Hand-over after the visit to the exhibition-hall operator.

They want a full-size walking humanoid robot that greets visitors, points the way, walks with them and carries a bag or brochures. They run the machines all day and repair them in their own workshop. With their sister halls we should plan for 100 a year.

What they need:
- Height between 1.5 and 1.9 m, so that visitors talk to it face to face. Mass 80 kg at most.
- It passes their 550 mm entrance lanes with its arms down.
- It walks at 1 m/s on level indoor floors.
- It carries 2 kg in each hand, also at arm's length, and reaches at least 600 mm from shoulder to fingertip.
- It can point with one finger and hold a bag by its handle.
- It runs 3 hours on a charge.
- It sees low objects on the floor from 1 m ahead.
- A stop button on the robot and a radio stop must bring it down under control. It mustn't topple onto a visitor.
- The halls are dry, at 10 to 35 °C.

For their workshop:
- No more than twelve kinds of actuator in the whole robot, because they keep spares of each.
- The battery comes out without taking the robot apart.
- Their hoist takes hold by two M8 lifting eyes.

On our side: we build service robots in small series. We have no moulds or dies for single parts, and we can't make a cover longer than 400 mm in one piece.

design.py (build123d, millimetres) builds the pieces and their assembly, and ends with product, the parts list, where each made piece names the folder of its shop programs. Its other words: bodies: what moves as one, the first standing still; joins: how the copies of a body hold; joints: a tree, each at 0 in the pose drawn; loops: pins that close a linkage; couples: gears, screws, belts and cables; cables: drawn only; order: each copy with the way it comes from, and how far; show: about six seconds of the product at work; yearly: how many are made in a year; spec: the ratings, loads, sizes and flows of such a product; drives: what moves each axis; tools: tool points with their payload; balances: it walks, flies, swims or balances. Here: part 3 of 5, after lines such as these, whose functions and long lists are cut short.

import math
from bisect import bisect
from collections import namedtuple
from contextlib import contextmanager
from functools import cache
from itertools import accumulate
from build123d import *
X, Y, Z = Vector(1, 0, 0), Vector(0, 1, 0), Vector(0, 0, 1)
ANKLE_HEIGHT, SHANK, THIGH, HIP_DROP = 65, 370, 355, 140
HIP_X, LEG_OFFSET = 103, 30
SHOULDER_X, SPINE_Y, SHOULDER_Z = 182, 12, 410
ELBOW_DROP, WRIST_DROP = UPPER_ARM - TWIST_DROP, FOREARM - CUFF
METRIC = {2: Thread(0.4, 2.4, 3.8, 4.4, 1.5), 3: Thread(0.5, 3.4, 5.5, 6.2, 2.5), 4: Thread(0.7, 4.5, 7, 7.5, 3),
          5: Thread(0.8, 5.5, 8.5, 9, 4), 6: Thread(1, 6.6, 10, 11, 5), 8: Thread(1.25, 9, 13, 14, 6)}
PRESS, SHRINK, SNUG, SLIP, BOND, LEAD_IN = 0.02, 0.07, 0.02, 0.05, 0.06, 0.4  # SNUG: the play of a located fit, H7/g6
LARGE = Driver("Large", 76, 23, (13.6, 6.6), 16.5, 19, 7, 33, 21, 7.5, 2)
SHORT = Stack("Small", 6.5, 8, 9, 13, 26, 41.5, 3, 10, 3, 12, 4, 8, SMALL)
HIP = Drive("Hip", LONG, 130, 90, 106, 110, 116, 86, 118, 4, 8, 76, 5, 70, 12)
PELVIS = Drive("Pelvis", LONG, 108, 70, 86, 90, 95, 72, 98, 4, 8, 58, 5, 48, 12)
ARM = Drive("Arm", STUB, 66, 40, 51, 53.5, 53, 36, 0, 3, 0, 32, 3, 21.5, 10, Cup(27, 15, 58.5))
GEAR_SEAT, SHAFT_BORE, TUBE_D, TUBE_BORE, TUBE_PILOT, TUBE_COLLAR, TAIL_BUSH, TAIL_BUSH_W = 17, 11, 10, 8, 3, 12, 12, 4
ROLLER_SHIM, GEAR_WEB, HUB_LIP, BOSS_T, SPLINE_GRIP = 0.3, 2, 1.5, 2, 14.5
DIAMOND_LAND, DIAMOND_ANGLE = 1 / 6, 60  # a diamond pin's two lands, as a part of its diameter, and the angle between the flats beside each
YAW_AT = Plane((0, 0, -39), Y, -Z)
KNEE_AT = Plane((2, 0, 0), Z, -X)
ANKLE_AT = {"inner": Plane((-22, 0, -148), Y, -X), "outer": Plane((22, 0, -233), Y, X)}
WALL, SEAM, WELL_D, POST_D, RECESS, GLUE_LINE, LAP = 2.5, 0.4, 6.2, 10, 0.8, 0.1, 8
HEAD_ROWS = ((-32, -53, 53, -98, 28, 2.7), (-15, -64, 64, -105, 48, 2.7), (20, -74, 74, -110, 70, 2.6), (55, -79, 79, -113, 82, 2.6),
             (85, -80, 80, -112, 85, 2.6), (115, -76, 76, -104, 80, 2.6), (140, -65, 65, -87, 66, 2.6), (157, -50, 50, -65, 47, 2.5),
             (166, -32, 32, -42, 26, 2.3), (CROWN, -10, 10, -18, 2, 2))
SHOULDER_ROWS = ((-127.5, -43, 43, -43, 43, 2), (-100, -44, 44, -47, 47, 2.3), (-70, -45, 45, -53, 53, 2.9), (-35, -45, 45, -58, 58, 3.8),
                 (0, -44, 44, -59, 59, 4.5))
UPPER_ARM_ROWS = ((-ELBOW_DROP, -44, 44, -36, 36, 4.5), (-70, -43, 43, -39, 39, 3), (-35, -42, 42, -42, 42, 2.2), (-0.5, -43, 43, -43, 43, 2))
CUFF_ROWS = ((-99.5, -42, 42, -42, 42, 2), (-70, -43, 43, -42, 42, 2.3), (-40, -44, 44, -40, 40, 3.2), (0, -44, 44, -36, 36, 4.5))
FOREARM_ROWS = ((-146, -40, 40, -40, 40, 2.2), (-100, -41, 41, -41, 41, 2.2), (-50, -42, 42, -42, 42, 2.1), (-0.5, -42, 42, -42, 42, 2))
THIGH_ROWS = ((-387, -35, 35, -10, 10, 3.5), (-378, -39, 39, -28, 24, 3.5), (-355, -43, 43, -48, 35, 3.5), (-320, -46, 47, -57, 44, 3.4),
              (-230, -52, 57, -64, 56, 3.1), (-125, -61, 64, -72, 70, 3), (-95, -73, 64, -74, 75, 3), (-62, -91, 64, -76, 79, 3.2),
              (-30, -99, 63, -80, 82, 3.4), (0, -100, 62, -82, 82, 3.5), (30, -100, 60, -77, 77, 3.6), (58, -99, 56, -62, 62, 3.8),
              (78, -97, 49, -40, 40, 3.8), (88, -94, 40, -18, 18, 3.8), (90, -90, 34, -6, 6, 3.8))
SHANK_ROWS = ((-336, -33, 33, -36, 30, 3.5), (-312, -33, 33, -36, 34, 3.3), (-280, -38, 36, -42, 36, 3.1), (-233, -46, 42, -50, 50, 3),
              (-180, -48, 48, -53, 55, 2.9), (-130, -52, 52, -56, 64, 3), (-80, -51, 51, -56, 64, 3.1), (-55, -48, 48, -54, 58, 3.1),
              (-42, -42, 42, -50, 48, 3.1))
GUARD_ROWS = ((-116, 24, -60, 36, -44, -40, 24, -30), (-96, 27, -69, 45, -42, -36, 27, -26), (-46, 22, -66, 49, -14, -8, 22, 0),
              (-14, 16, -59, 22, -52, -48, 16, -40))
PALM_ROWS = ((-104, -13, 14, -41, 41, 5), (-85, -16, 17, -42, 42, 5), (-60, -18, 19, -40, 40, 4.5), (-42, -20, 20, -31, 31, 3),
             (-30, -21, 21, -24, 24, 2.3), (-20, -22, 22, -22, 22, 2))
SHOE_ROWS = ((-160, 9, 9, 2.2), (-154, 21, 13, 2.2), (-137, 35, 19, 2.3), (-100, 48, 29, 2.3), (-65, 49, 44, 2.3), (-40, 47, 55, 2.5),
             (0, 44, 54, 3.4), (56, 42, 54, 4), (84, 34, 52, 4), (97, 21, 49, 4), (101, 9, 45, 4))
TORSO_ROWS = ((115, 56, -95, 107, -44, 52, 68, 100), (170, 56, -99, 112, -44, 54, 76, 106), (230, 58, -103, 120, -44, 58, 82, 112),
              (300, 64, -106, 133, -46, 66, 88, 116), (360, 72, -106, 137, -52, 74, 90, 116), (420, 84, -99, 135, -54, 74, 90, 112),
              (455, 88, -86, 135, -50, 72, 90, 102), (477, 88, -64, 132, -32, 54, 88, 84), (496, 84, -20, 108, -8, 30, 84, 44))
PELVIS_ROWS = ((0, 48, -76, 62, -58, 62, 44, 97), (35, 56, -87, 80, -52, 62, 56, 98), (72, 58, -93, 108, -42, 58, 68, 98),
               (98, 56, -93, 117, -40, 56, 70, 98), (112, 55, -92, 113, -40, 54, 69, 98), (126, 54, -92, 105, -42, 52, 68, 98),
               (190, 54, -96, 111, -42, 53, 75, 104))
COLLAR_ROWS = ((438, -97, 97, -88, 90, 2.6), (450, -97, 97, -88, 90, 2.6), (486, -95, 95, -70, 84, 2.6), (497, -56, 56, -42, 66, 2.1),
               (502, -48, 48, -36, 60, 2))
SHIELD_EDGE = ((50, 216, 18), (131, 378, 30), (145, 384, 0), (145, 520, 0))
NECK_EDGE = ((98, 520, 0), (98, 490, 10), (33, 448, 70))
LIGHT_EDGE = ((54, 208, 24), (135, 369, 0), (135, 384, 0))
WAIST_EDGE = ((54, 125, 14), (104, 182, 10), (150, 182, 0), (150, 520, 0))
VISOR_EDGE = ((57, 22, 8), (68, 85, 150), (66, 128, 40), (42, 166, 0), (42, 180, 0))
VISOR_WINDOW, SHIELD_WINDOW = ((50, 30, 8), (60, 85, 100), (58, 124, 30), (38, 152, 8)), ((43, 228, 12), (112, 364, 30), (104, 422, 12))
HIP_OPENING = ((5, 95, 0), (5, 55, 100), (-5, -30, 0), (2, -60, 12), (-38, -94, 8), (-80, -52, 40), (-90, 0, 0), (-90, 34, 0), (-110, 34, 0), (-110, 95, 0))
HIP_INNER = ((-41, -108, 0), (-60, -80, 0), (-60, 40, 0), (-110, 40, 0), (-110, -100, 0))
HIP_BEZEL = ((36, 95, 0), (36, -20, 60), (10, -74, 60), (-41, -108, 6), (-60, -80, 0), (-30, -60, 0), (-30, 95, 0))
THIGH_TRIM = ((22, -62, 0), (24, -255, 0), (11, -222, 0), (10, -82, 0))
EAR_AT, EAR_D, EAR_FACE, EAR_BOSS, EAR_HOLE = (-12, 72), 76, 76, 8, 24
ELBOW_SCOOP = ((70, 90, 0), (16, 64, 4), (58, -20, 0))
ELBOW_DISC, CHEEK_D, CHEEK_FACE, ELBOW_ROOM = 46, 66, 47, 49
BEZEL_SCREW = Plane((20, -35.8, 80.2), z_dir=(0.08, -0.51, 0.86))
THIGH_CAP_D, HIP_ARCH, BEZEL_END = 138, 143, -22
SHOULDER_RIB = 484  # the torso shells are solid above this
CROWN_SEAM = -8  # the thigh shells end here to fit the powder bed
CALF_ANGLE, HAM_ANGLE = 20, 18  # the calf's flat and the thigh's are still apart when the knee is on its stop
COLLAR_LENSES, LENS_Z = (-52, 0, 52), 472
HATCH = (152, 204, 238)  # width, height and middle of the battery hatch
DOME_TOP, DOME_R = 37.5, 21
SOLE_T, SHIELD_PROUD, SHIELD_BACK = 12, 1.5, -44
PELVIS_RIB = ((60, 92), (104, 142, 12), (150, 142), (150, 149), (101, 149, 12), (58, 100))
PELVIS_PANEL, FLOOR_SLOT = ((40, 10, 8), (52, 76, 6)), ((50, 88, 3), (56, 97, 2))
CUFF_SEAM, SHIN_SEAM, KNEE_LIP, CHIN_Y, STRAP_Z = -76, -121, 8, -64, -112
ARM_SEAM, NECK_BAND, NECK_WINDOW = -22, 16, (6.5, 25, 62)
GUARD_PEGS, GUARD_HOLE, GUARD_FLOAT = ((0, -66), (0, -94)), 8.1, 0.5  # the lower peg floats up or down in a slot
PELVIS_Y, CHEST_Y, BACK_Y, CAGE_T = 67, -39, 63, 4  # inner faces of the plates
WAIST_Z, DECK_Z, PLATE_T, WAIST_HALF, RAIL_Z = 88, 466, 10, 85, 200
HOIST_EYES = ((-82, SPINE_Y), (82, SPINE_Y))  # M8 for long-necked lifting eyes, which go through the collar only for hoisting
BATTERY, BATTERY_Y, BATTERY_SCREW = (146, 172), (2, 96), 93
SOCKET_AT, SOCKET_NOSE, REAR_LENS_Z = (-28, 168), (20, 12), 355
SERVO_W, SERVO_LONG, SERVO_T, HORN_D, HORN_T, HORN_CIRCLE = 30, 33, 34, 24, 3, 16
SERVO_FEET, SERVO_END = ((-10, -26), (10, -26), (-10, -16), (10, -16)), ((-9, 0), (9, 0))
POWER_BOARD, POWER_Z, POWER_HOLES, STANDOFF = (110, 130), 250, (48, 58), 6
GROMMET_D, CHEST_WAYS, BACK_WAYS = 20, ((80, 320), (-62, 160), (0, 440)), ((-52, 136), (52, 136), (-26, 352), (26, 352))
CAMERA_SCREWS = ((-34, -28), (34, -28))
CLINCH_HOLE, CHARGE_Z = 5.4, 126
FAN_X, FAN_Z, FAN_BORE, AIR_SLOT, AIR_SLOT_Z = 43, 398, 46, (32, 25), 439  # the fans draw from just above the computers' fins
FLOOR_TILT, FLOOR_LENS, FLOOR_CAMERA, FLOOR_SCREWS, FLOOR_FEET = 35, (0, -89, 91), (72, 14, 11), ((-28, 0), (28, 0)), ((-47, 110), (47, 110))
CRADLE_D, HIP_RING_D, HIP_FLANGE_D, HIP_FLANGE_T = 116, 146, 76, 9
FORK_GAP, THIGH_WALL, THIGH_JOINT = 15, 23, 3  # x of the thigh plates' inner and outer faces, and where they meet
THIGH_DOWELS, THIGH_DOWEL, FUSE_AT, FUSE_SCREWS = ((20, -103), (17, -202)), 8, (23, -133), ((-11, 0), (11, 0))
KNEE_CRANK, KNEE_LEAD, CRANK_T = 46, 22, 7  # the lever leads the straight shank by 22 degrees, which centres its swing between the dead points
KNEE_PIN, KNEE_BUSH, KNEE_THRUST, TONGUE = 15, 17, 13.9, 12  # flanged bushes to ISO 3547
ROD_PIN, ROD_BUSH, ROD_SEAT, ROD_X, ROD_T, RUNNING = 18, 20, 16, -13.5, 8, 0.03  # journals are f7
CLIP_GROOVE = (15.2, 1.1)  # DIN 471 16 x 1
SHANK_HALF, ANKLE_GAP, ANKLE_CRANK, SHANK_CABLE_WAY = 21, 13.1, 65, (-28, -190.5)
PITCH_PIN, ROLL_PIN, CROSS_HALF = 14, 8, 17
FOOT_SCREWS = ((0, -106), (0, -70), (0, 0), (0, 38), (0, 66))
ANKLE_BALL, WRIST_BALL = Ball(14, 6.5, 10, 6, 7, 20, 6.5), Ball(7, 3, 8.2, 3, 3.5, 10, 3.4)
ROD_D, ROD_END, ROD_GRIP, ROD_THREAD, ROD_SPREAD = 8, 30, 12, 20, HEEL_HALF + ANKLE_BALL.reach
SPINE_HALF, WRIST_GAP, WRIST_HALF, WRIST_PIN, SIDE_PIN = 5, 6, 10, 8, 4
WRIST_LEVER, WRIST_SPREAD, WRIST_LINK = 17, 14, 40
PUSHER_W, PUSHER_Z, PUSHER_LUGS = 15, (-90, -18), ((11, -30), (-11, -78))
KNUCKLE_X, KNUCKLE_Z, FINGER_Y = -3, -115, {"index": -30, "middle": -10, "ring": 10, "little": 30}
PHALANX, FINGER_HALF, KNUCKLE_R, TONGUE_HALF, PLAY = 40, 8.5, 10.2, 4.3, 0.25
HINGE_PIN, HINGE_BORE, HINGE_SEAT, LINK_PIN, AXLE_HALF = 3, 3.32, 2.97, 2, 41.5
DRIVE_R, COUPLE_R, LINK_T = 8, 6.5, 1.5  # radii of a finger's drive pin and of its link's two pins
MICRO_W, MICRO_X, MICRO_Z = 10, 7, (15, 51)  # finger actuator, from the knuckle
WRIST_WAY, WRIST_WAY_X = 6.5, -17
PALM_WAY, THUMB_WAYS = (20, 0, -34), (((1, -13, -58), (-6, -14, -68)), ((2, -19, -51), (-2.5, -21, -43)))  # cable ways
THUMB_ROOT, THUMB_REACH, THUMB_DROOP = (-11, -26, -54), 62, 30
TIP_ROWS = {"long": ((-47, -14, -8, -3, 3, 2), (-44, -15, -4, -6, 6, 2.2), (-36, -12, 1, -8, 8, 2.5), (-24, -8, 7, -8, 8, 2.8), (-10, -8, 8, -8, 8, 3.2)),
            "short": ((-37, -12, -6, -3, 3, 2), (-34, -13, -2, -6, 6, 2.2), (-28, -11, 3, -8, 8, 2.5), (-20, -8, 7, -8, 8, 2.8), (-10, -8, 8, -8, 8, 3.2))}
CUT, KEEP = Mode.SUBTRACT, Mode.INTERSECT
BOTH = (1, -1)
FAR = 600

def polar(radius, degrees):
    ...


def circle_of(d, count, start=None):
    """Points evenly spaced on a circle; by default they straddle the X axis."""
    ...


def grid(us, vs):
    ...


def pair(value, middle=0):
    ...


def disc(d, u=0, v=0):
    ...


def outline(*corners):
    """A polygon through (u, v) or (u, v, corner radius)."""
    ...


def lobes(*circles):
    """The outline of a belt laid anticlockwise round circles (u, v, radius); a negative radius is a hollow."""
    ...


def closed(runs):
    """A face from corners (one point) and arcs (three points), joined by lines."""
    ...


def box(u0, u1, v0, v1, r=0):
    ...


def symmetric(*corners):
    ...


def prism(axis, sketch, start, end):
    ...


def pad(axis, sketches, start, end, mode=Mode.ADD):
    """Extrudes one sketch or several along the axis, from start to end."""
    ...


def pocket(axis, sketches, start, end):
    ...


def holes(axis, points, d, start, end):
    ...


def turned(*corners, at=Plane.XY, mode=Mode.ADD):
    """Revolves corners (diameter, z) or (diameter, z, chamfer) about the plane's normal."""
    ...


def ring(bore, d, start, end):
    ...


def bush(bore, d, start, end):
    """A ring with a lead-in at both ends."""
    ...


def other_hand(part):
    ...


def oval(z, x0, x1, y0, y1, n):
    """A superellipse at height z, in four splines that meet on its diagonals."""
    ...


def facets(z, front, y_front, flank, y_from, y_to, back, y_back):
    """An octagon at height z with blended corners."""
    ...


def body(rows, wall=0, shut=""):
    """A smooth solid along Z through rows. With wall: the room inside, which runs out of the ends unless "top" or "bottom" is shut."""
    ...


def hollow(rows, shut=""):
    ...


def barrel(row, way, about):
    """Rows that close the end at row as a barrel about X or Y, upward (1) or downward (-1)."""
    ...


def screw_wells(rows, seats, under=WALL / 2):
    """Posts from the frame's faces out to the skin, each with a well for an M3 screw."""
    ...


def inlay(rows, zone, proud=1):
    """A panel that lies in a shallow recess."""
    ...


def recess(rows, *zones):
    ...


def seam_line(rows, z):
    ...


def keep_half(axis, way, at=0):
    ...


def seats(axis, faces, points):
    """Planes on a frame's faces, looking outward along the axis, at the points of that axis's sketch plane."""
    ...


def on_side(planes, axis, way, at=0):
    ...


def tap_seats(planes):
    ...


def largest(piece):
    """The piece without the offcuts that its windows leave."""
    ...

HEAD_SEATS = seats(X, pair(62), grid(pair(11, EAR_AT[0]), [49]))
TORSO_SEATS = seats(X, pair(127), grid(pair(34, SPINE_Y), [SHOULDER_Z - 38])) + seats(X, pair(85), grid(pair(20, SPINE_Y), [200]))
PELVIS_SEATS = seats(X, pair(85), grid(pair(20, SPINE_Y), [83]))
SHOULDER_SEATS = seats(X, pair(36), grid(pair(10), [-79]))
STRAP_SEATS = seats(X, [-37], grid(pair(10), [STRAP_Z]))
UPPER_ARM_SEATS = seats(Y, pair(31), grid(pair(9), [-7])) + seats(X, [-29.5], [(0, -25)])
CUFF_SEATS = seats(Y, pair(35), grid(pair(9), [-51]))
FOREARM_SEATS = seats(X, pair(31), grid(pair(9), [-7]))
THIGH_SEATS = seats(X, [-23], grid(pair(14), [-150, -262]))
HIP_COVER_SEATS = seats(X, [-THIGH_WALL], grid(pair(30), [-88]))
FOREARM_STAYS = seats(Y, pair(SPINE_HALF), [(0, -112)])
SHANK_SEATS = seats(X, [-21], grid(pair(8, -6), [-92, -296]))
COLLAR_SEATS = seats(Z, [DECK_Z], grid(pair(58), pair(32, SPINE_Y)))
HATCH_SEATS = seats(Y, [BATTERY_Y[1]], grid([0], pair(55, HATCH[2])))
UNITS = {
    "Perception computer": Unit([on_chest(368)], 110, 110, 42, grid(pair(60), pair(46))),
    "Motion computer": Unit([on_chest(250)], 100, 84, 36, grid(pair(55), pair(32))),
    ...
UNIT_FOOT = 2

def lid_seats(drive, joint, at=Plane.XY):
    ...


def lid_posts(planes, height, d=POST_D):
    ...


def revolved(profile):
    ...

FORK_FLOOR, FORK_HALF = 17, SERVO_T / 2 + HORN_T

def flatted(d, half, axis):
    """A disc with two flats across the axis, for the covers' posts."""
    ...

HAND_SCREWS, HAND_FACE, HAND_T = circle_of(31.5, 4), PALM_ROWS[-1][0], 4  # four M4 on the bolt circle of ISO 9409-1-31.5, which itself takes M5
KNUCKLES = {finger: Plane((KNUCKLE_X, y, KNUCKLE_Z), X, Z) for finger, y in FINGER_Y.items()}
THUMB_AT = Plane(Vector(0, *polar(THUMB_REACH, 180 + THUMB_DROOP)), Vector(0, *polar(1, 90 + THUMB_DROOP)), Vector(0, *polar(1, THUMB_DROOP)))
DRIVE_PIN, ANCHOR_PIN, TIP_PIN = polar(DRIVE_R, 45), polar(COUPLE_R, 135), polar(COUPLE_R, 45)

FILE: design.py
LINK_LENGTH = math.dist(ANCHOR_PIN, (TIP_PIN[0], TIP_PIN[1] - PHALANX))
AXLES = {"Knuckle axle": (HINGE_PIN, (0, 0)), "Anchor axle": (LINK_PIN, ANCHOR_PIN)}
HAND_BACK_X = KNUCKLE_X + MICRO_X + MICRO_W / 2
HAND_BACK_SCREWS = grid(pair(20), [-84])


@cache
def knuckle(*plays):
    """The slit tongue that a finger hinges on; plays: of its hinge pin, and of its link's."""
    with BuildPart() as piece:
        pad(Y, lobes((0, 0, 5), (2, 13, 1), (-7, 13, 1), (*ANCHOR_PIN, 3.2)), -TONGUE_HALF, TONGUE_HALF)
        pocket(Y, box(-20, 20, -20, 10), -1.75, 1.75)
        for (d, at), play in zip(AXLES.values(), plays):
            holes(Y, [at], d + play, -20, 20)
    return piece.part


def axle_sizes(d):
    """Diameter and height of the head, length under it, and length of the thread."""
    return 1.7 * d, d / 2, 2 * AXLE_HALF + d + 0.5, d + 2


def axle(d):
    """A headed rod through all four knuckles, with a nut on its threaded end."""
    head, high, end, _ = axle_sizes(d)
    return revolved(((0, -high), (head, -high), (head, 0), (d, 0), (d, end), (0, end)))


def make_knuckle_axle():
    return axle(HINGE_PIN)


def make_anchor_axle():
    return axle(LINK_PIN)


@cache
def actuator_bed():
    with BuildPart() as piece:
        pad(Z, box(MICRO_X - MICRO_W / 2, 30, *pair(MICRO_W / 2 + 0.1)), MICRO_Z[0] - 0.1, MICRO_Z[1] + 0.1)
        pad(Z, box(MICRO_X - 2.5, 30, -2.5, 2.5), 5, MICRO_Z[1] + 5)
    return piece.part


def hand_back_zone():
    return prism(X, symmetric((50, -110), (50, -70, 20), (20, -42, 8)), HAND_BACK_X, 50)


@cache
def make_left_palm():
    x, y, z = THUMB_ROOT
    with BuildPart() as piece:
        add(body(PALM_ROWS))
        add(hand_back_zone(), mode=CUT)
        add([at * knuckle(0.1, 0.1) for at in KNUCKLES.values()])
        for side in BOTH:  # lugs for the axles' heads and nuts
            lug = lobes((0, 0, 5), (4, 18, 2), (-3, 18, 2), (*ANCHOR_PIN, 3.2)) - [disc(d + 0.1, *at) for d, at in AXLES.values()]
            pad(Y, Pos(KNUCKLE_X, KNUCKLE_Z) * lug.face(), side * (FINGER_Y["little"] + FINGER_HALF + PLAY), side * AXLE_HALF)
        add([at * actuator_bed() for at in KNUCKLES.values()], mode=CUT)
        pocket(X, box(-33, 33, -62, -50, 2), 1, 30)  # hand controller and leads
        pocket(Z, box(-40, x + 9, -60, y + 9.5), z - 10, z + 14)  # the thumb swings here
        pocket(Z, (box(-40, x + 9, -60, y + 9.5) - disc(25, x, y)).faces(), z - 27, z)
        pocket(Z, box(-40, x + 5, y - 5.1, y + 15.1), z - 32.1, z - 9.9)  # thumb servo
        holes(Z, HAND_SCREWS, 5, HAND_FACE, HAND_FACE - 9)
        holes(X, HAND_BACK_SCREWS, 2.3, HAND_BACK_X, -2)
        pocket(Plane((WRIST_WAY_X, 0, HAND_FACE), Y, PALM_WAY), disc(WRIST_WAY), -5, 42)
        for start, end in THUMB_WAYS:
            pocket(Plane(start, z_dir=Vector(end) - start), disc(3.5), -3, math.dist(start, end) + 3)
    return largest(piece)


def make_right_palm():
    return other_hand(make_left_palm())


def make_hand_back():
    with BuildPart() as piece:
        add(body(PALM_ROWS))
        add(Pos(0, 0, -0.3) * hand_back_zone(), mode=KEEP)
        holes(X, HAND_BACK_SCREWS, 3.2, 0, 30)
        holes(X, HAND_BACK_SCREWS, WELL_D, HAND_BACK_X + WALL, 30)
    return piece.part


def make_thumb_base():
    with BuildPart() as piece:
        add(THUMB_AT * body(((11, -9, 13, -8, 8, 5), (35, -10, 14, -8, 8, 5), (THUMB_REACH, -8, 12, -8, 8, 5))))
        pad(Z, disc(16), -9.5, 12)
        add(THUMB_AT * knuckle(HINGE_SEAT - HINGE_PIN, GLUE_LINE))
        add(THUMB_AT * actuator_bed(), mode=CUT)
        holes(Z, [(0, 0)], 27, -9.5, -40)
        pocket(Z, servo_spline(SHRINK), -10, 8.5)
    return piece.part


def servo_spline(tight=0):
    return flatted(5 - tight, 1.75 - tight / 2, X)


def make_phalanx():
    fork = TONGUE_HALF + PLAY
    arc = lambda r, way: [Vector(*polar(r, 180 + way * t)) for t in (-58, 0, 58)]
    with BuildPart() as piece:
        pad(Y, lobes((0, 0, KNUCKLE_R), (0, -PHALANX, 8)), -FINGER_HALF, FINGER_HALF)
        fillet(piece.edges().filter_by(Plane.XZ), 2.5)
        pocket(Y, [box(-20, 20, -12, 20), box(-20, 20, -60, 10 - PHALANX)], -fork, fork)
        pocket(Y, box(-6.5, 6.5, -PHALANX, 0), -1.5, 1.5)  # the link's channel
        pocket(Y, closed([arc(COUPLE_R + 1.3, 1), arc(COUPLE_R - 1.3, -1)]), -20, 20)  # passes the anchor pin
        holes(Y, [(0, 0)], HINGE_BORE, -20, 20)
        holes(Y, [(0, -PHALANX)], HINGE_PIN + GLUE_LINE, -20, 20)
        holes(Y, [DRIVE_PIN], LINK_PIN + GLUE_LINE, -20, 20)
    return piece.part


def fingertip(rows):
    with BuildPart() as piece:
        add(body(rows))
        pad(Y, lobes((0, 0, 7), (-3, -12, 3), (3, -12, 3), (*TIP_PIN, 2.8)), -TONGUE_HALF, TONGUE_HALF)
        pocket(Y, box(-20, 20, -8.5, 20), -1, 1)
        holes(Y, [(0, 0)], HINGE_BORE, -20, 20)
        holes(Y, [TIP_PIN], LINK_PIN + GLUE_LINE, -20, 20)
    return piece.part


def make_long_fingertip():
    return fingertip(TIP_ROWS["long"])


def make_short_fingertip():
    return fingertip(TIP_ROWS["short"])


def make_finger_link():
    end = LINK_LENGTH
    with BuildPart() as piece:
        pad(Z, lobes((0, 0, 2.6), (4, -4.4, -3), (end - 4, -4.4, -3), (end, 0, 2.6), (end - 4, 4.4, -3), (4, 4.4, -3)), 0, LINK_T)
        holes(Z, [(0, 0), (end, 0)], LINK_PIN + SLIP, 0, LINK_T)
    return piece.part


# ================================================================ head covers
def visor_zone():
    return prism(Y, symmetric(*VISOR_EDGE), -FAR, -32)

def head_shell(way):
    with BuildPart() as piece:
        add(hollow(HEAD_ROWS, "top bottom"))
        for side in BOTH:
            pad(X, disc(EAR_D + 4, *EAR_AT), side * (EAR_FACE - EAR_BOSS), side * EAR_FACE)
        pocket(Z, box(-40, 40, -36, 60, 12), -40, -14)  # room for the neck fork
        keep_half(Y, way, EAR_AT[0])
        screw_wells(HEAD_ROWS, on_side(HEAD_SEATS, Y, way, EAR_AT[0]))
        add([prism(at, disc(d), start, 20) for at in seats(X, pair(EAR_FACE), [EAR_AT]) for d, start in ((EAR_D + SEAM, 0), (EAR_HOLE, -12))], mode=CUT)
        if way < 0:
            recess(HEAD_ROWS, visor_zone())
            pocket(Y, symmetric(*VISOR_WINDOW), -FAR, -32 - LAP)
    return largest(piece)


def make_face_shell():
    return head_shell(-1)


def make_skull_shell():
    return head_shell(1)


def make_visor():
    return inlay(HEAD_ROWS, visor_zone())


def make_chin_cap():
    return revolved(((0, 0), (52, 0), (52, 3, 1), (34, 3), (28, 7), (16, 9), (0, 9)))


def make_ear_disc():
    """It snaps in on four fingers, and pulls off to bare the head's screws."""
    neck, barb = EAR_HOLE - SEAM, EAR_HOLE + 1.2
    with BuildPart() as piece:
        turned((0, 0), (EAR_D, 0), (EAR_D, 3), (EAR_D - 8, 8), (EAR_D - 14, 8), (EAR_D - 18, 4.5), (46, 4.5), (42, 10), (34, 10), (32, 8), (26, 8), (22, 10), (0, 10))
        turned((neck - 2.2, 0), (neck, 0), (neck, 0.1 - EAR_BOSS), (barb, -EAR_BOSS - 0.7), (neck, -EAR_BOSS - 3), (neck - 2.2, -EAR_BOSS - 3))
        pocket(Z, [box(-4, 4, -20, 20), box(-20, 20, -4, 4)], -20, 0)
    return piece.part


# ================================================================ torso covers
def chest_front():
    return prism(X, outline((-200, 0), (SHIELD_BACK, 0), (SHIELD_BACK, 472, 20), (-12, 490), (-12, 560), (-200, 560)), -200, 200)


def shield_zone(edge):
    """What lies behind an outline on the chest, ahead of the armholes."""
    return prism(Y, symmetric(*edge), -FAR, SPINE_Y) & chest_front()


def badge_zone(side):
    return prism(X, outline((-24, 222, 6), (4, 222, 6), (8, 312, 6), (-20, 312, 6)), side * 100, side * 200)


def hatch_zone(gap=0):
    width, height, z = HATCH
    return prism(Y, box(*pair(width / 2 - gap), *pair(height / 2 - gap, z), 10), 70, FAR)


def charge_window():
    u = UNITS["Charge panel"]
    pocket(Y, box(*pair(u.w / 2 + SEAM), *pair(u.h / 2 + SEAM, CHARGE_Z), 3), 70, FAR)


@cache
def torso_skin():
    neck = Solid.extrude(Face(oval(425, *(v + math.copysign(SEAM, v) for v in COLLAR_ROWS[0][1:5]), COLLAR_ROWS[0][5])), Z * 120)
    room = body(TORSO_ROWS, WALL, "top") & prism(Z, box(-FAR, FAR, -FAR, FAR), 0, SHOULDER_RIB)
    return body(TORSO_ROWS).cut(room).cut(neck)


def torso_shell(way):
    with BuildPart() as piece:
        add(torso_skin())
        keep_half(Y, way, SPINE_Y)
        pad(Y, symmetric(*WAIST_EDGE), -FAR, FAR, KEEP)
        screw_wells(TORSO_ROWS, on_side(TORSO_SEATS, Y, way, SPINE_Y))
        holes(X, [(SPINE_Y, SHOULDER_Z)], 90, -FAR, FAR)
        if way < 0:
            recess(TORSO_ROWS, shield_zone(SHIELD_EDGE).fuse(shield_zone(LIGHT_EDGE)), badge_zone(1), badge_zone(-1))
            pocket(Y, symmetric(*SHIELD_WINDOW), -FAR, 0)
        else:
            add(hatch_zone(), mode=CUT)
            for x in pair(FAN_X):  # collars lead the fans' air to their outlets
                add(prism(Y, (box(*pair(25, x), *pair(25, FAN_Z), 4) - box(*pair(23, x), *pair(23, FAN_Z), 2)).face(), BACK_Y + CAGE_T + UNITS["Fan"].depth + SEAM, 130)
                    & body(TORSO_ROWS, WALL / 2))
                pocket(Y, [box(*pair(21, x), *pair(2.2, FAN_Z + 7.5 * (k - 2.5)), 1.5) for k in range(6)], 70, FAR)
            charge_window()
            holes(Y, [(0, 398)], 34, 70, FAR)  # stop button
            holes(Y, [(0, REAR_LENS_Z)], 16, 70, FAR)  # rear camera
    return largest(piece)


def make_chest_shell():
    return torso_shell(-1)


def make_back_shell():
    return torso_shell(1)


def make_chest_shield():
    """A sunk band follows the neckline; it ends before the narrow tips that lie over the shoulders."""
    band = [(x + NECK_BAND * out, z - NECK_BAND * down, r) for (x, z, r), (out, down) in zip(NECK_EDGE, ((1, 0), (1, 0.5), (0.3, 1)))]
    with BuildPart() as piece:
        add(inlay(TORSO_ROWS, shield_zone(SHIELD_EDGE + NECK_EDGE), SHIELD_PROUD))
        add(prism(Y, symmetric(*band), -FAR, SHIELD_BACK).cut(body(TORSO_ROWS, 0.7 - SHIELD_PROUD)), mode=CUT)
    return largest(piece)


def make_light_guide():
    return inlay(TORSO_ROWS, shield_zone(LIGHT_EDGE).cut(shield_zone(SHIELD_EDGE)), SHIELD_PROUD + 1)


def make_battery_hatch():
    with BuildPart() as piece:
        add(torso_skin())
        add(hatch_zone(SEAM), mode=KEEP)
        screw_wells(TORSO_ROWS, HATCH_SEATS)
    return piece.part


@cache
def make_left_flank_plate():
    return inlay(TORSO_ROWS, badge_zone(1))


def make_right_flank_plate():
    return other_hand(make_left_flank_plate())


def make_collar():
    with BuildPart() as piece:
        add(Solid.make_loft([oval(*r) for r in COLLAR_ROWS], ruled=True))
        room = [(z - drop, x0 + 3, x1 - 3, y0 + 3, y1 - 3, n) for (z, x0, x1, y0, y1, n), drop in zip(COLLAR_ROWS, (1, 0, 2, 2, 2))]
        add(Solid.make_loft([oval(*r) for r in room], ruled=True), mode=CUT)
        for seat in COLLAR_SEATS:
            pad(seat, disc(POST_D), 0, 25)
            pocket(seat, disc(WELL_D), WALL, 60)
            pocket(seat, disc(METRIC[3].clear), 0, WALL)
        holes(Z, [(0, SPINE_Y)], 78, 480, FAR)
        holes(Z, HOIST_EYES, 14, 480, FAR)
        pocket(Z, box(-FAR, FAR, CHEST_Y - 9, BACK_Y + 9), 400, DECK_Z)  # the skirt straddles the cage
        holes(Y, grid(COLLAR_LENSES, [LENS_Z]), 15, -FAR, -40)
    return piece.part


def pelvis_cover(way):
    with BuildPart() as piece:
        add(hollow(PELVIS_ROWS))
        if way < 0:  # a rib rises to each hip from the rim of the slot, over a sunk panel
            ribs = [outline(*((side * x, *rest) for x, *rest in PELVIS_RIB)) for side in BOTH] + [symmetric((51, 85, 5), (61, 100, 4))]
            add(body(PELVIS_ROWS, -1.5).cut(body(PELVIS_ROWS, WALL / 2)) & prism(Y, ribs[0], -FAR, 0).fuse(*(prism(Y, rib, -FAR, 0) for rib in ribs[1:])))
            recess(PELVIS_ROWS, prism(Y, symmetric(*PELVIS_PANEL), -FAR, 0))
        keep_half(Y, way, SPINE_Y)
        pocket(Y, symmetric(*((x, z - SEAM, r) for x, z, r in WAIST_EDGE)), -FAR, FAR)
        screw_wells(PELVIS_ROWS, on_side(PELVIS_SEATS, Y, way, SPINE_Y))
        holes(Y, grid(pair(HIP_X), [0]), HIP_ARCH, -61, FAR)
        if way < 0:
            pocket(Y, symmetric(*FLOOR_SLOT), -FAR, -60)  # window of the floor camera
            pocket(X, outline((-96, 79.5), (-90, 88.5), (-96, 88.5)), -46, 46)  # its sill slopes: the floor is seen from 0.6 m ahead
            pocket(X, outline((-94, 96.5), (-86, 96.5), (-86, 102.2)), *pair(FLOOR_CAMERA[0] / 2 + 1))
        else:
            charge_window()
    return largest(piece)


def make_pelvis_front_cover():
    return pelvis_cover(-1)


def make_pelvis_rear_cover():
    return pelvis_cover(1)


# ================================================================ arm covers
def shoulder_shell(way):
    rows = SHOULDER_ROWS + barrel(SHOULDER_ROWS[-1], 1, Y)
    with BuildPart() as piece:
        add(hollow(rows, "top"))
        keep_half(Y, way)
        pocket(Y, outline((60, 12), (60, 60), (-60, 60), (-60, -58), (-24, -58), (0, 0)), -45, 45)  # the roll drum turns in this window
        screw_wells(rows, on_side(SHOULDER_SEATS + STRAP_SEATS, Y, way))
    return largest(piece)


def make_shoulder_shell_a():
    return shoulder_shell(-1)


def make_shoulder_shell_b():
    return shoulder_shell(1)


def make_seam_strap():
    """Holds the lower ends of a shoulder's two shells together."""
    with BuildPart() as piece:
        pad(X, box(-14, 14, *pair(4.5, STRAP_Z), 3), STRAP_SEATS[0].origin.X, -ARM.d / 2 - SEAM)
        holes(X, [(seat.origin.Y, STRAP_Z) for seat in STRAP_SEATS], 2.3, -FAR, 0)
    return piece.part


def elbow_cheek(at):
    """The raised rim on a cheek, and the seat of its disc."""
    turned((0, CHEEK_FACE - 7), (CHEEK_D - 5, CHEEK_FACE - 7), (CHEEK_D - 5, CHEEK_FACE - 13), (CHEEK_D, CHEEK_FACE - 13), (CHEEK_D, CHEEK_FACE, 3), (0, CHEEK_FACE), at=at)
    pocket(at, disc(ELBOW_DISC + SEAM), CHEEK_FACE - 1.5, FAR)


def upper_arm_shell(way):
    rows = barrel(UPPER_ARM_ROWS[0], -1, X) + UPPER_ARM_ROWS
    with BuildPart() as piece:
        add(hollow(rows, "bottom"))
        keep_half(X, way)
        pocket(Y, box(-30, 80, -200, ELBOW_ROOM - ELBOW_DROP, 8), -FAR, FAR)
        pocket(X, [outline(*((side * y, z - ELBOW_DROP, r) for y, z, r in ELBOW_SCOOP)) for side in BOTH], -FAR, FAR)
        seam_line(rows, ARM_SEAM)
        screw_wells(rows, on_side(UPPER_ARM_SEATS, X, way))
        if way < 0:
            elbow_cheek(Plane((0, 0, -ELBOW_DROP), Z, -X))
            pocket(X, box(-14, 14, 25 - ELBOW_DROP, 35 - ELBOW_DROP), -30, 9 - CHEEK_FACE)  # cable way
    return largest(piece)


def make_upper_arm_inner_shell():
    return upper_arm_shell(-1)


def make_upper_arm_outer_shell():
    return upper_arm_shell(1)


def cuff_shell(way):
    rows = CUFF_ROWS + barrel(CUFF_ROWS[-1], 1, X)
    with BuildPart() as piece:
        add(hollow(rows, "top"))
        keep_half(X, way)
        pocket(Y, box(-80, 27, 2 - ELBOW_ROOM, 200, 6), -FAR, FAR)
        seam_line(rows, CUFF_SEAM)
        screw_wells(rows, on_side(CUFF_SEATS, X, way))
        if way > 0:
            elbow_cheek(Plane((0, 0, 0), Z, X))
            holes(X, grid(pair(20), [-25]), 10, 30, CHEEK_FACE - 8.5)  # cable way
    return largest(piece)


def make_cuff_inner_shell():
    return cuff_shell(-1)


def make_cuff_outer_shell():
    return cuff_shell(1)


def make_elbow_disc():
    with BuildPart() as piece:
        turned((0, 0), (ELBOW_DISC, 0), (ELBOW_DISC, 2.5, 1), (0, 2.5))
    return piece.part


def make_elbow_drum():
    with BuildPart() as piece:
        turned((51, -3), (72, -3), (75.5, -12), (76.5, -23), (75.5, -34), (72, -43), (ARM.d + 0.2, -43, LEAD_IN), (ARM.d + 0.2, -SHORT.face), (51, -SHORT.face))
    return piece.part


def make_forearm_shell():
    with BuildPart() as piece:
        add(body(FOREARM_ROWS))
        add(body(FOREARM_ROWS, -2) & prism(Y, symmetric((17, -138, 5), (21, -28, 8)), -FAR, 0))  # raised trim panel
        add(body(FOREARM_ROWS, WALL), mode=CUT)
        keep_half(Y, -1)
        screw_wells(FOREARM_ROWS, on_side(FOREARM_SEATS + FOREARM_STAYS, Y, -1))
    return piece.part


# ================================================================ leg covers
def fold_room(z, degrees, wall=0):
    """All that lies behind a flat through the knee axis at z, which leans so many degrees back from straight up."""
    normal = Vector(0, *polar(1, -degrees)) * (1 if degrees < 90 else -1)
    return prism(Plane(Vector(0, 0, z) - normal * (wall + 0.5), X, normal), box(-FAR, FAR, -FAR, FAR), 0, FAR)


@cache
def thigh_skin():
    knee = lambda wall: prism(X, disc(62 - 2 * wall, 0, -THIGH), -FAR, FAR)
    outer = body(THIGH_ROWS).cut(fold_room(-THIGH, HAM_ANGLE).cut(knee(0)))
    room = body(THIGH_ROWS, WALL, "top bottom").cut(fold_room(-THIGH, HAM_ANGLE, WALL).cut(knee(WALL)))
    return outer.cut(room).cut(prism(Y, outline(*HIP_OPENING), -FAR, FAR))


def thigh_shell(way):
    with BuildPart() as piece:
        add(thigh_skin())
        keep_half(Y, way)
        keep_half(Z, -1, CROWN_SEAM)
        pocket(Y, box(-24, 24, -FAR, 30 - THIGH, 10), -FAR, FAR)
        pocket(Y, box(-24, 24, -FAR, 86 - THIGH, 2), 0, FAR)
        pocket(Y, box(-48, -19, -222, -168, 8), 32, FAR)  # takes the upper ankle crank at full knee bend
        recess(THIGH_ROWS, prism(Y, outline(*HIP_INNER), -200, 200))
        pocket(Y, Pos(-LAP, 0) * outline(*HIP_INNER), -FAR, FAR)
        holes(X, [(0, 0)], THIGH_CAP_D, 0, FAR)
        screw_wells(THIGH_ROWS, on_side(THIGH_SEATS, Y, way))
        if way < 0:
            recess(THIGH_ROWS, *(prism(Y, outline(*edge), -200, 10) for edge in (HIP_BEZEL, THIGH_TRIM)))
            recess(THIGH_ROWS, prism(Y, box(-24 - KNEE_LIP / 2, 24 + KNEE_LIP / 2, -THIGH, 30 + KNEE_LIP - THIGH, 14), -200, 0))
    return largest(piece)


@cache
def make_left_thigh_front_shell():
    return thigh_shell(-1)


def make_right_thigh_front_shell():
    return other_hand(make_left_thigh_front_shell())


@cache
def make_left_thigh_rear_shell():
    return thigh_shell(1)


def make_right_thigh_rear_shell():
    return other_hand(make_left_thigh_rear_shell())


@cache
def make_left_hip_crown():
    with BuildPart() as piece:
        add(thigh_skin())
        pad(Z, box(-40, FAR, -FAR, FAR), CROWN_SEAM + SEAM / 2, FAR, KEEP)
        holes(X, [(0, 0)], THIGH_CAP_D, 0, FAR)
        recess(THIGH_ROWS, prism(Y, outline(*HIP_BEZEL), -200, BEZEL_END))
        pad(BEZEL_SCREW, disc(8), -2, -10.5)
        pocket(BEZEL_SCREW, disc(2.3), 0, -10.5)
    return largest(piece)


def make_right_hip_crown():
    return other_hand(make_left_hip_crown())


def thigh_inlay(edge, back):
    return inlay(THIGH_ROWS, prism(Y, (outline(*edge) - outline(*HIP_OPENING)).faces().sort_by(SortBy.AREA)[-1], -200, back))


@cache
def make_left_hip_bezel():
    with BuildPart() as piece:
        add(thigh_inlay(HIP_BEZEL, BEZEL_END))
        pocket(BEZEL_SCREW, disc(WELL_D), 0, 5)
        pocket(BEZEL_SCREW, disc(METRIC[3].clear), -5, 0)
    return piece.part


def make_right_hip_bezel():
    return other_hand(make_left_hip_bezel())


@cache
def make_left_hip_drive_cover():
    with BuildPart() as piece:
        add(thigh_inlay(HIP_INNER, 200))
        screw_wells(THIGH_ROWS, HIP_COVER_SEATS, 0)
    return piece.part


def make_right_hip_drive_cover():
    return other_hand(make_left_hip_drive_cover())


@cache
def make_left_hip_dome():
    bore = PELVIS.d / 2 + GLUE_LINE
    wall = outline((bore, -5.5), (bore + WALL, -5.5), (bore + WALL, DOME_TOP, DOME_R), (0, DOME_TOP), (0, DOME_TOP - WALL), (bore, DOME_TOP - WALL, DOME_R - WALL))
    with BuildPart() as piece:
        revolve(Plane.XZ * wall, Axis.Z)
        crest = Vector(bore + WALL - DOME_R, DOME_TOP - DOME_R) + polar(DOME_R - 0.5, 45)
        revolve(Plane.XZ * disc(3, crest.X, crest.Y), Axis.Z)  # bead round its shoulder
        pocket(Y, box(-34, 34, 20, FAR, 6), 16, FAR)  # cable ways
        pocket(X, box(-5, 5, 10, FAR, 4), -FAR, -36)
        lid_posts(lid_seats(PELVIS, "hip yaw", YAW_AT), 5)
    return piece.part


def make_right_hip_dome():
    return other_hand(make_left_hip_dome())


def make_hip_band():
    with BuildPart() as piece:
        turned((HIP.d + 0.2, -14.5), (HIP_RING_D, -14.5), (HIP_RING_D, -26), (HIP_RING_D - 2, -27), (HIP_RING_D, -28), (HIP_RING_D, -42, 5), (HIP.d + 0.2, -42))
    return piece.part


@cache
def make_left_thigh_trim():
    return thigh_inlay(THIGH_TRIM, 0)


def make_right_thigh_trim():
    return other_hand(make_left_thigh_trim())


def make_thigh_cap():
    d = THIGH_CAP_D - 0.2
    with BuildPart() as piece:
        turned((d - 4, 44), (d, 44, LEAD_IN), (d, 59), (d - 5, 62), (114, 67), (108, 75), (98, 75), (96, 72), (89, 72), (89, 69.5), (106, 69.5),
               (110, 65), (d - 7, 59.5), (d - 4, 57.5))
        lid_posts(lid_seats(HIP, "knee crank", Plane((0, 0, KNEE_AT.origin.X), X, -Z)), 4.8)
        holes(Z, [(-63, -LARGE.socket_y), (LARGE.socket_y, 63)], 11, 44, 59.4)  # way of the ankles' lead, left and right
    return piece.part


def make_thigh_disc():
    with BuildPart() as piece:
        turned((0, 75.2), (76, 75.2), (88, 73), (88, 72), (94, 72), (93, 75), (80, 76.6), (0, 77))
        pocket(Z, box(-1.5, 1.5, -39, 39), 76.3, 80)
    return piece.part


@cache
def shank_skin():
    return body(SHANK_ROWS).cut(fold_room(0, 180 - CALF_ANGLE)).cut(body(SHANK_ROWS, WALL, "top").cut(fold_room(0, 180 - CALF_ANGLE, WALL)))


def shank_shell(way):
    with BuildPart() as piece:
        add(shank_skin())
        keep_half(Y, way, -6)
        pocket(Z, box(-14, 14, -42, 0), -50, 0)
        pocket(X, outline((-60, -320), (-14, -337), (-60, -337)), -FAR, FAR)  # clears the instep
        pocket(Z, box(-25, 25, -6, 60), -82, 0)
        if way < 0:
            upper, (x, z) = GUARD_PEGS
            pocket(Y, [disc(GUARD_HOLE, *upper), lobes(*((x, end, GUARD_HOLE / 2) for end in pair(GUARD_FLOAT, z)))], -FAR, 0)
            seam_line(SHANK_ROWS, SHIN_SEAM)
        for at in ANKLE_AT.values():  # windows for cranks and rods
            z, side = at.origin.Z, at.z_dir.X
            pocket(X, outline((80, z + 46), (30, z + 46, 10), (17, z, 20), (17, z - 60, 10), (24, z - 80), (24, -FAR), (80, -FAR)), side * 20, side * FAR)
        screw_wells(SHANK_ROWS, on_side(SHANK_SEATS, Y, way, -6))
    return largest(piece)


@cache
def make_left_shin_shell():
    return shank_shell(-1)


def make_right_shin_shell():
    return other_hand(make_left_shin_shell())


@cache
def make_left_calf_shell():
    return shank_shell(1)


def make_right_calf_shell():
    return other_hand(make_left_calf_shell())


def make_knee_guard():
    with BuildPart() as piece:
        add(Solid.make_loft([facets(*row) for row in GUARD_ROWS], ruled=True))
        add(Pos(0, 0, 0.4) * body(SHANK_ROWS, -0.3), mode=CUT)
        pocket(Z, box(-14, 14, -43, 0), -50, 0)
        pocket(X, outline((-62, 0), (-30, -45), (40, -45), (40, 0)), -FAR, FAR)
        pad(Y, [disc(8, *p) for p in GUARD_PEGS], -62, -52)
    return largest(piece)


def shoe_body(wall=0):
    rows = tuple((y, -half, half, -high, high, n) for y, half, high, n in SHOE_ROWS)
    return Plane((0, 0, SOLE_T - ANKLE_HEIGHT), X, Y) * body(rows, wall, "top bottom")


def make_shoe():
    floor = SOLE_T - ANKLE_HEIGHT
    with BuildPart() as piece:
        add(shoe_body())
        add(shoe_body(WALL), mode=CUT)
        pad(X, outline((-200, floor), (120, floor), (120, -17), (30, -25, 60), (-25, -19, 25), (-58, 12), (-200, 12)), -FAR, FAR, KEEP)
    return piece.part


def sole_outline(grow):
    return lobes((0, -128, 33 + grow), (-16, -84, 66 + grow), (0, 60, 42 + grow), (16, -84, 66 + grow))


def make_sole():
    with BuildPart() as piece:
        pad(Z, sole_outline(2), 0, SOLE_T)
        holes(Z, FOOT_SCREWS, 12, 0, SOLE_T)
    return piece.part


# ================================================================ bought parts
def make_screw(m, length):
    t = METRIC[m]
    with BuildPart() as piece:
        turned((0, -length), (m, -length, 0.12 * m), (m, 0), (t.head, 0), (t.head, m, 0.1 * m), (0, m))
        pocket(Z, outline(*circle_of(t.key / math.cos(math.pi / 6), 6)), 0.45 * m, m)
    return piece.part


def make_button_screw(m, length):
    with BuildPart() as piece:
        turned((0, -length), (m, -length, 0.12 * m), (m, 0), (1.9 * m, 0), (1.9 * m, 0.25), (1.7 * m, 0.22 * m), (0.9 * m, 0.55 * m), (0, 0.55 * m))
        pocket(Z, outline(*circle_of(0.77 * m, 6)), 0.2 * m, m)
    return piece.part


def make_tapping_screw(length=9.5):
    return revolved(((0, -length), (0.6, -length), (2.9, 2.3 - length), (2.9, 0), (5.5, 0), (5.5, 2.4, 1), (0, 2.4)))


def make_short_tapping_screw():
    return make_tapping_screw(6.5)


def make_pin(d, length):
    return revolved(((0, 0), (d, 0, d / 10), (d, length, d / 10), (0, length)))


def make_diamond_pin(stack):
    """Its shank is pressed into a flange. Its head, at z = 0, stands in the output gear and bears only on two lands, at +Y and -Y."""
    d, length, head = stack.dowel, stack.dowel_length, stack.gear + GEAR_WEB - stack.socket
    waist = d * (DIAMOND_LAND + math.tan(math.radians(DIAMOND_ANGLE / 2))) / 2
    with BuildPart() as piece:
        turned((0, 0), (d - SNUG, 0, d / 10), (d - SNUG, head), (0, head))
        pad(Z, symmetric((d * DIAMOND_LAND / 2, -d / 2), (waist, 0), (d * DIAMOND_LAND / 2, d / 2)), 0, head, KEEP)
        turned((0, head), (d, head), (d, length, d / 10), (0, length))
    return piece.part


def make_insert():
    return ring(4, 5, -6, 0)


def make_grommet():
    d, lip = GROMMET_D, GROMMET_D + 2
    return revolved(((d - 5, -1.5, 0.8), (lip, -1.5, 0.8), (lip, 0), (d, 0), (d, CAGE_T), (lip, CAGE_T), (lip, CAGE_T + 1.5, 0.8), (d - 5, CAGE_T + 1.5, 0.8)))


def make_board_spacer():
    return ring(3.2, 6, 0, STANDOFF)


def make_lock_nut():
    with BuildPart() as piece:
        pad(Z, outline(*circle_of(15, 6)), 0, 4)
        holes(Z, [(0, 0)], ROD_D, 0, 4)
    return piece.part


def make_nut(m):
    flats, height = {2: (4, 1.6), 3: (5.5, 2.4)}[m]
    with BuildPart() as piece:
        pad(Z, outline(*circle_of(flats / math.cos(math.pi / 6), 6)), 0, height)
        holes(Z, [(0, 0)], m, 0, height)
    return piece.part


def make_clinch_nut():
    return revolved(((4, -0.9), (CLINCH_HOLE, -0.9), (CLINCH_HOLE, 0), (7.9, 0), (7.9, 2), (4, 2)))


def make_circlip():
    with BuildPart() as piece:
        pad(Z, [disc(19.4), box(5, 11.3, -4.5, 4.5, 1.5)], 0, 1)
        pocket(Z, [disc(CLIP_GROOVE[0]), box(0, 12, -0.7, 0.7), *(disc(1.7, 9.4, y) for y in pair(2.6))], 0, 1)
    return piece.part


def make_ankle_fuse():
    with BuildPart() as piece:
        pad(Z, box(-7, 7, -16, 16, 2), 0, 14)
        pad(Z, box(-15, 15, -4, 4, 3), 0, UNIT_FOOT)
        holes(Z, FUSE_SCREWS, METRIC[3].clear, 0, UNIT_FOOT)
    return piece.part


def make_knee_bush():
    bore, d, length = KNEE_PIN + 0.02, KNEE_BUSH + 2 * PRESS, THIGH_WALL - FORK_GAP
    return revolved(((bore, -1, LEAD_IN), (23, -1), (23, 0), (d, 0), (d, length, LEAD_IN), (bore, length, LEAD_IN)))


def make_cable_liner():
    return revolved(((TUBE_BORE, TUBE_PILOT), (TUBE_D, TUBE_PILOT), (TUBE_D, CRANK_T), (TUBE_BORE, CRANK_T, 0.6)))


def make_wrist_cable_liner():
    return ring(5.4, WRIST_WAY - GLUE_LINE, HAND_FACE, HAND_FACE + HAND_T)


def make_rod_bush():
    return bush(ROD_PIN + 0.02, ROD_BUSH + 2 * PRESS, 0, ROD_T)


def make_pitch_bush():
    return bush(PITCH_PIN + 0.02, PITCH_PIN + 2 + 2 * PRESS, 0, SHANK_HALF - ANKLE_GAP)


def make_roll_bush():
    return bush(ROLL_PIN + SLIP, ROLL_PIN + 2 + 2 * PRESS, 0, 10)


def make_wrist_bush():
    return bush(WRIST_PIN + 0.02, WRIST_PIN + 2 + 2 * PRESS, 0, WRIST_HALF - WRIST_GAP)


def ball_stud(b):
    """The ball at the origin, the thread along -Z."""
    with BuildPart() as piece:
        Sphere(b.d / 2)
        pad(Z, disc(b.neck), -b.reach, 0)
        pad(Z, outline(*circle_of(1.8 * b.m, 6)), -b.reach, b.m / 3 - b.reach)
        pad(Z, disc(b.m), -b.reach - b.thread, -b.reach)
    return piece.part


def make_ankle_ball():
    return ball_stud(ANKLE_BALL)


def make_wrist_ball():
    return ball_stud(WRIST_BALL)

def make_rod_end():
    b = ANKLE_BALL
    with BuildPart() as piece:
        pad(Z, lobes((0, 0, b.eye / 2), (13, 0, 4)), *pair(b.width / 2))
        turned((0, 13), (12, 13, 2.5), (12, ROD_END), (ROD_D, ROD_END), (ROD_D, 15.5), (0, 15.5), at=Plane.YZ)
        Sphere(b.d / 2 + 0.05, mode=CUT)
    return piece.part


def make_wrist_link():
    b = WRIST_BALL
    with BuildPart() as piece:
        pad(Z, [disc(b.eye), disc(b.eye, WRIST_LINK)], *pair(b.width / 2))
        pad(X, disc(3), 0, WRIST_LINK)
        with Locations((0, 0), (WRIST_LINK, 0)):
            Sphere(b.d / 2 + 0.05, mode=CUT)
    return piece.part


def make_wrist_actuator():
    """Its axis is Z; it lies on the forearm's spine with its -Y face."""
    half = PUSHER_W / 2
    with BuildPart() as piece:
        pad(Z, box(-half, half, -half, half, 2), *PUSHER_Z)
        pad(Y, [box(*sorted((0, x * 1.3)), z - 4, z + 4, 1) for x, z in PUSHER_LUGS], -half, UNIT_FOOT - half)
        holes(Y, PUSHER_LUGS, METRIC[3].clear, -half, 0)
        holes(Z, [(0, 0)], 6.1, PUSHER_Z[0], PUSHER_Z[0] + 48)
    return piece.part


PUSHER_Y = SPINE_HALF + PUSHER_W / 2
PUSHER_TAB = WRIST_SPREAD - WRIST_BALL.reach - PUSHER_Y


def make_wrist_actuator_rod():
    with BuildPart() as piece:
        pad(Z, disc(6), 8, 58)
        pad(X, outline((PUSHER_TAB - 5, -4), (PUSHER_TAB, -4), (PUSHER_TAB, 7), (4, 7), (4, 11), (PUSHER_TAB - 5, 11)), -4, 4)
        holes(Y, [(0, 0)], WRIST_BALL.m, -20, 0)
    return piece.part


def make_finger_actuator():
    with BuildPart() as piece:
        pad(Z, box(*pair(MICRO_W / 2, MICRO_X), *pair(MICRO_W / 2), 1), *MICRO_Z)
        holes(Z, [(MICRO_X, 0)], 3.1, MICRO_Z[0], MICRO_Z[0] + 19)
    return piece.part


def make_finger_actuator_rod():
    """The drive pin runs in the slot of its head, at z = 0."""
    with BuildPart() as piece:
        pad(Y, box(3.5, 11, -3, 3, 1), -1.5, 1.5)
        pad(Z, disc(2.9, MICRO_X), 2, 27)
        pocket(Y, box(0, DRIVE_R + 1.2, -1.03, 1.03), -2, 2)
    return piece.part


def make_thumb_servo():
    with BuildPart() as piece:
        pad(Z, box(-5, 5, -5, 15, 1), -32, -10)
        holes(Z, [(0, 0)], 5.1, -18, -10)
    return piece.part


def make_thumb_servo_shaft():
    with BuildPart() as piece:
        pad(Z, disc(5), -17.9, -9.5)
        pad(Z, servo_spline(), -9.5, 8)
    return piece.part


def make_hand_controller():
    with BuildPart() as piece:
        pad(X, box(-22, 22, -61, -51, 1), 1, 5)
    return piece.part


def make_neck_servo():
    """Its axis is Z, its middle the origin, its long end -Y."""
    with BuildPart() as piece:
        pad(Z, box(*pair(SERVO_W / 2), -SERVO_LONG, SERVO_W / 2, 3), *pair(SERVO_T / 2 - 0.8))
        pad(Z, box(*pair(SERVO_W / 2), -SERVO_LONG, -HORN_D / 2 - 1, 3), *pair(SERVO_T / 2))
        holes(Z, [(0, 0)], 8.1, -FAR, FAR)
        holes(Z, SERVO_FEET, 3, -SERVO_T / 2, 8 - SERVO_T / 2)
        holes(Y, [(v, u) for u, v in SERVO_END], 3, -SERVO_LONG, 8 - SERVO_LONG)
    return piece.part


def make_neck_servo_horns():
    with BuildPart() as piece:
        pad(Z, disc(8), -FORK_HALF, FORK_HALF)
        for side in BOTH:
            pad(Z, disc(HORN_D), side * SERVO_T / 2, side * FORK_HALF)
        holes(Z, circle_of(HORN_CIRCLE, 4), 3, -FAR, FAR)
    return piece.part


def battery_section(gap=0):
    half, z = BATTERY[0] / 2 + gap, HATCH[2]
    low, high = pair(12.2 - gap, RAIL_Z)
    return symmetric((half, z - BATTERY[1] / 2 - gap, 6), (half, low), (half - 5.2, low), (half - 5.2, high), (half, high), (half, z + BATTERY[1] / 2 + gap, 6))


def make_battery():
    with BuildPart() as piece:
        pad(Y, battery_section(), *BATTERY_Y)
        pad(Y, box(-14, 14, *pair(BATTERY_SCREW + 6, HATCH[2]), 4), BACK_Y + CAGE_T, BACK_Y + CAGE_T + 4)
        holes(Y, grid([0], pair(BATTERY_SCREW, HATCH[2])), METRIC[4].clear, 0, FAR)
        pocket(Y, box(-45, 45, *pair(14, HATCH[2]), 8), BATTERY_Y[1] - 14, FAR)  # grip
        pocket(Y, box(*(end for size, at in zip(SOCKET_NOSE, SOCKET_AT) for end in pair(size / 2 + 0.1, at)), 2), BATTERY_Y[0], BATTERY_Y[0] + 11)
        tap_seats(HATCH_SEATS)
    return piece.part


def unit_case(name):
    u = UNITS[name]
    wide, high = (max(size / 2, max(p[k] for p in u.screws) + 4) for k, size in enumerate((u.w, u.h)))
    pad(Z, box(-wide, wide, -high, high, 3), 0, UNIT_FOOT)
    pad(Z, box(*pair(u.w / 2), *pair(u.h / 2), 3), 0, u.depth)
    holes(Z, u.screws, METRIC[3].clear, 0, UNIT_FOOT)
    return u


def cased(name, fins=0, fan=0):
    with BuildPart() as piece:
        u = unit_case(name)
        if fins:
            pocket(Z, [box(x - 2.5, x + 2.5, -FAR, FAR) for x in range(8 - u.w // 2, u.w // 2 - 6, 8)], u.depth - fins, u.depth)
        if fan:
            pocket(Z, disc(fan), u.depth - 10, u.depth)
            pad(Z, [disc(0.4 * fan), *(Rot(0, 0, angle) * box(0, fan / 2 - 1, -1, 1) for angle in range(0, 360, 40))], u.depth - 10, u.depth - 1)
    return piece.part


def make_perception_computer():
    return cased("Perception computer", 16, 70)


def make_motion_computer():
    return cased("Motion computer", 14, 50)


def make_converter():
    return cased("Converter", 12)


def make_contactor():
    return cased("Contactor")


def make_inertial_sensor():
    return cased("Inertial sensor")


def make_stop_receiver():
    return cased("Stop receiver")


def make_battery_socket():
    with BuildPart() as piece:
        u = unit_case("Battery socket")
        pad(Z, box(*(end for size in SOCKET_NOSE for end in pair(size / 2)), 2), u.depth, u.depth + 11)
        chamfer(piece.faces().sort_by(Axis.Z)[-1].edges(), 1.5)
    return piece.part


def make_rear_camera():
    with BuildPart() as piece:
        u = unit_case("Rear camera")
        turned((0, u.depth), (14, u.depth), (14, u.depth + 8, 1), (0, u.depth + 8))
    return piece.part


def make_speaker():
    with BuildPart() as piece:
        u = unit_case("Speaker")
        turned((0, u.depth - 7), (14, u.depth - 9), (48, u.depth), (0, u.depth), mode=CUT)
    return piece.part


def make_floor_camera():
    w, h, depth = FLOOR_CAMERA
    with BuildPart() as piece:
        pad(Z, box(*pair(w / 2), *pair(h / 2), 3), -depth, 0)
        holes(Z, grid((-25, 0, 25), [0]), 7, -0.6, 0)
        holes(Z, FLOOR_SCREWS, 3, -depth, 7 - depth)
    return piece.part


def make_brake_chopper():
    return cased("Brake chopper", 10)


def make_safety_relay():
    return cased("Safety relay")


def make_charge_panel():
    with BuildPart() as piece:
        u = unit_case("Charge panel")
        pad(Z, disc(14, -12), u.depth, u.depth + 1.5)
        holes(Z, [(12, 0)], 14, u.depth - 12, u.depth)
    return piece.part


def make_fan():
    with BuildPart() as piece:
        u = unit_case("Fan")
        pocket(Z, [closed([[Vector(*polar(r, a + way * t)) for t in (-38, 0, 38)] for r, way in ((23, 1), (11, -1))]) for a in range(0, 360, 90)], 0, u.depth)
    return piece.part


def make_stop_button():
    with BuildPart() as piece:
        u = unit_case("Stop button")
        turned((0, u.depth), (22, u.depth), (22, 46), (32, 46), (32, 56, 3), (0, 56))
    return piece.part


def make_collar_sensor_bar():
    with BuildPart() as piece:
        pad(Z, symmetric((60, -48, 3), (60, -28, 2), (44, -28), (44, -23)), DECK_Z, DECK_Z + 13)
        for x, front in zip(COLLAR_LENSES, (-62, -75, -62)):
            pad(Y, disc(12, x, LENS_Z + 0.5), front, -46)
        holes(Z, CAMERA_SCREWS, METRIC[3].clear, 0, FAR)
    return piece.part
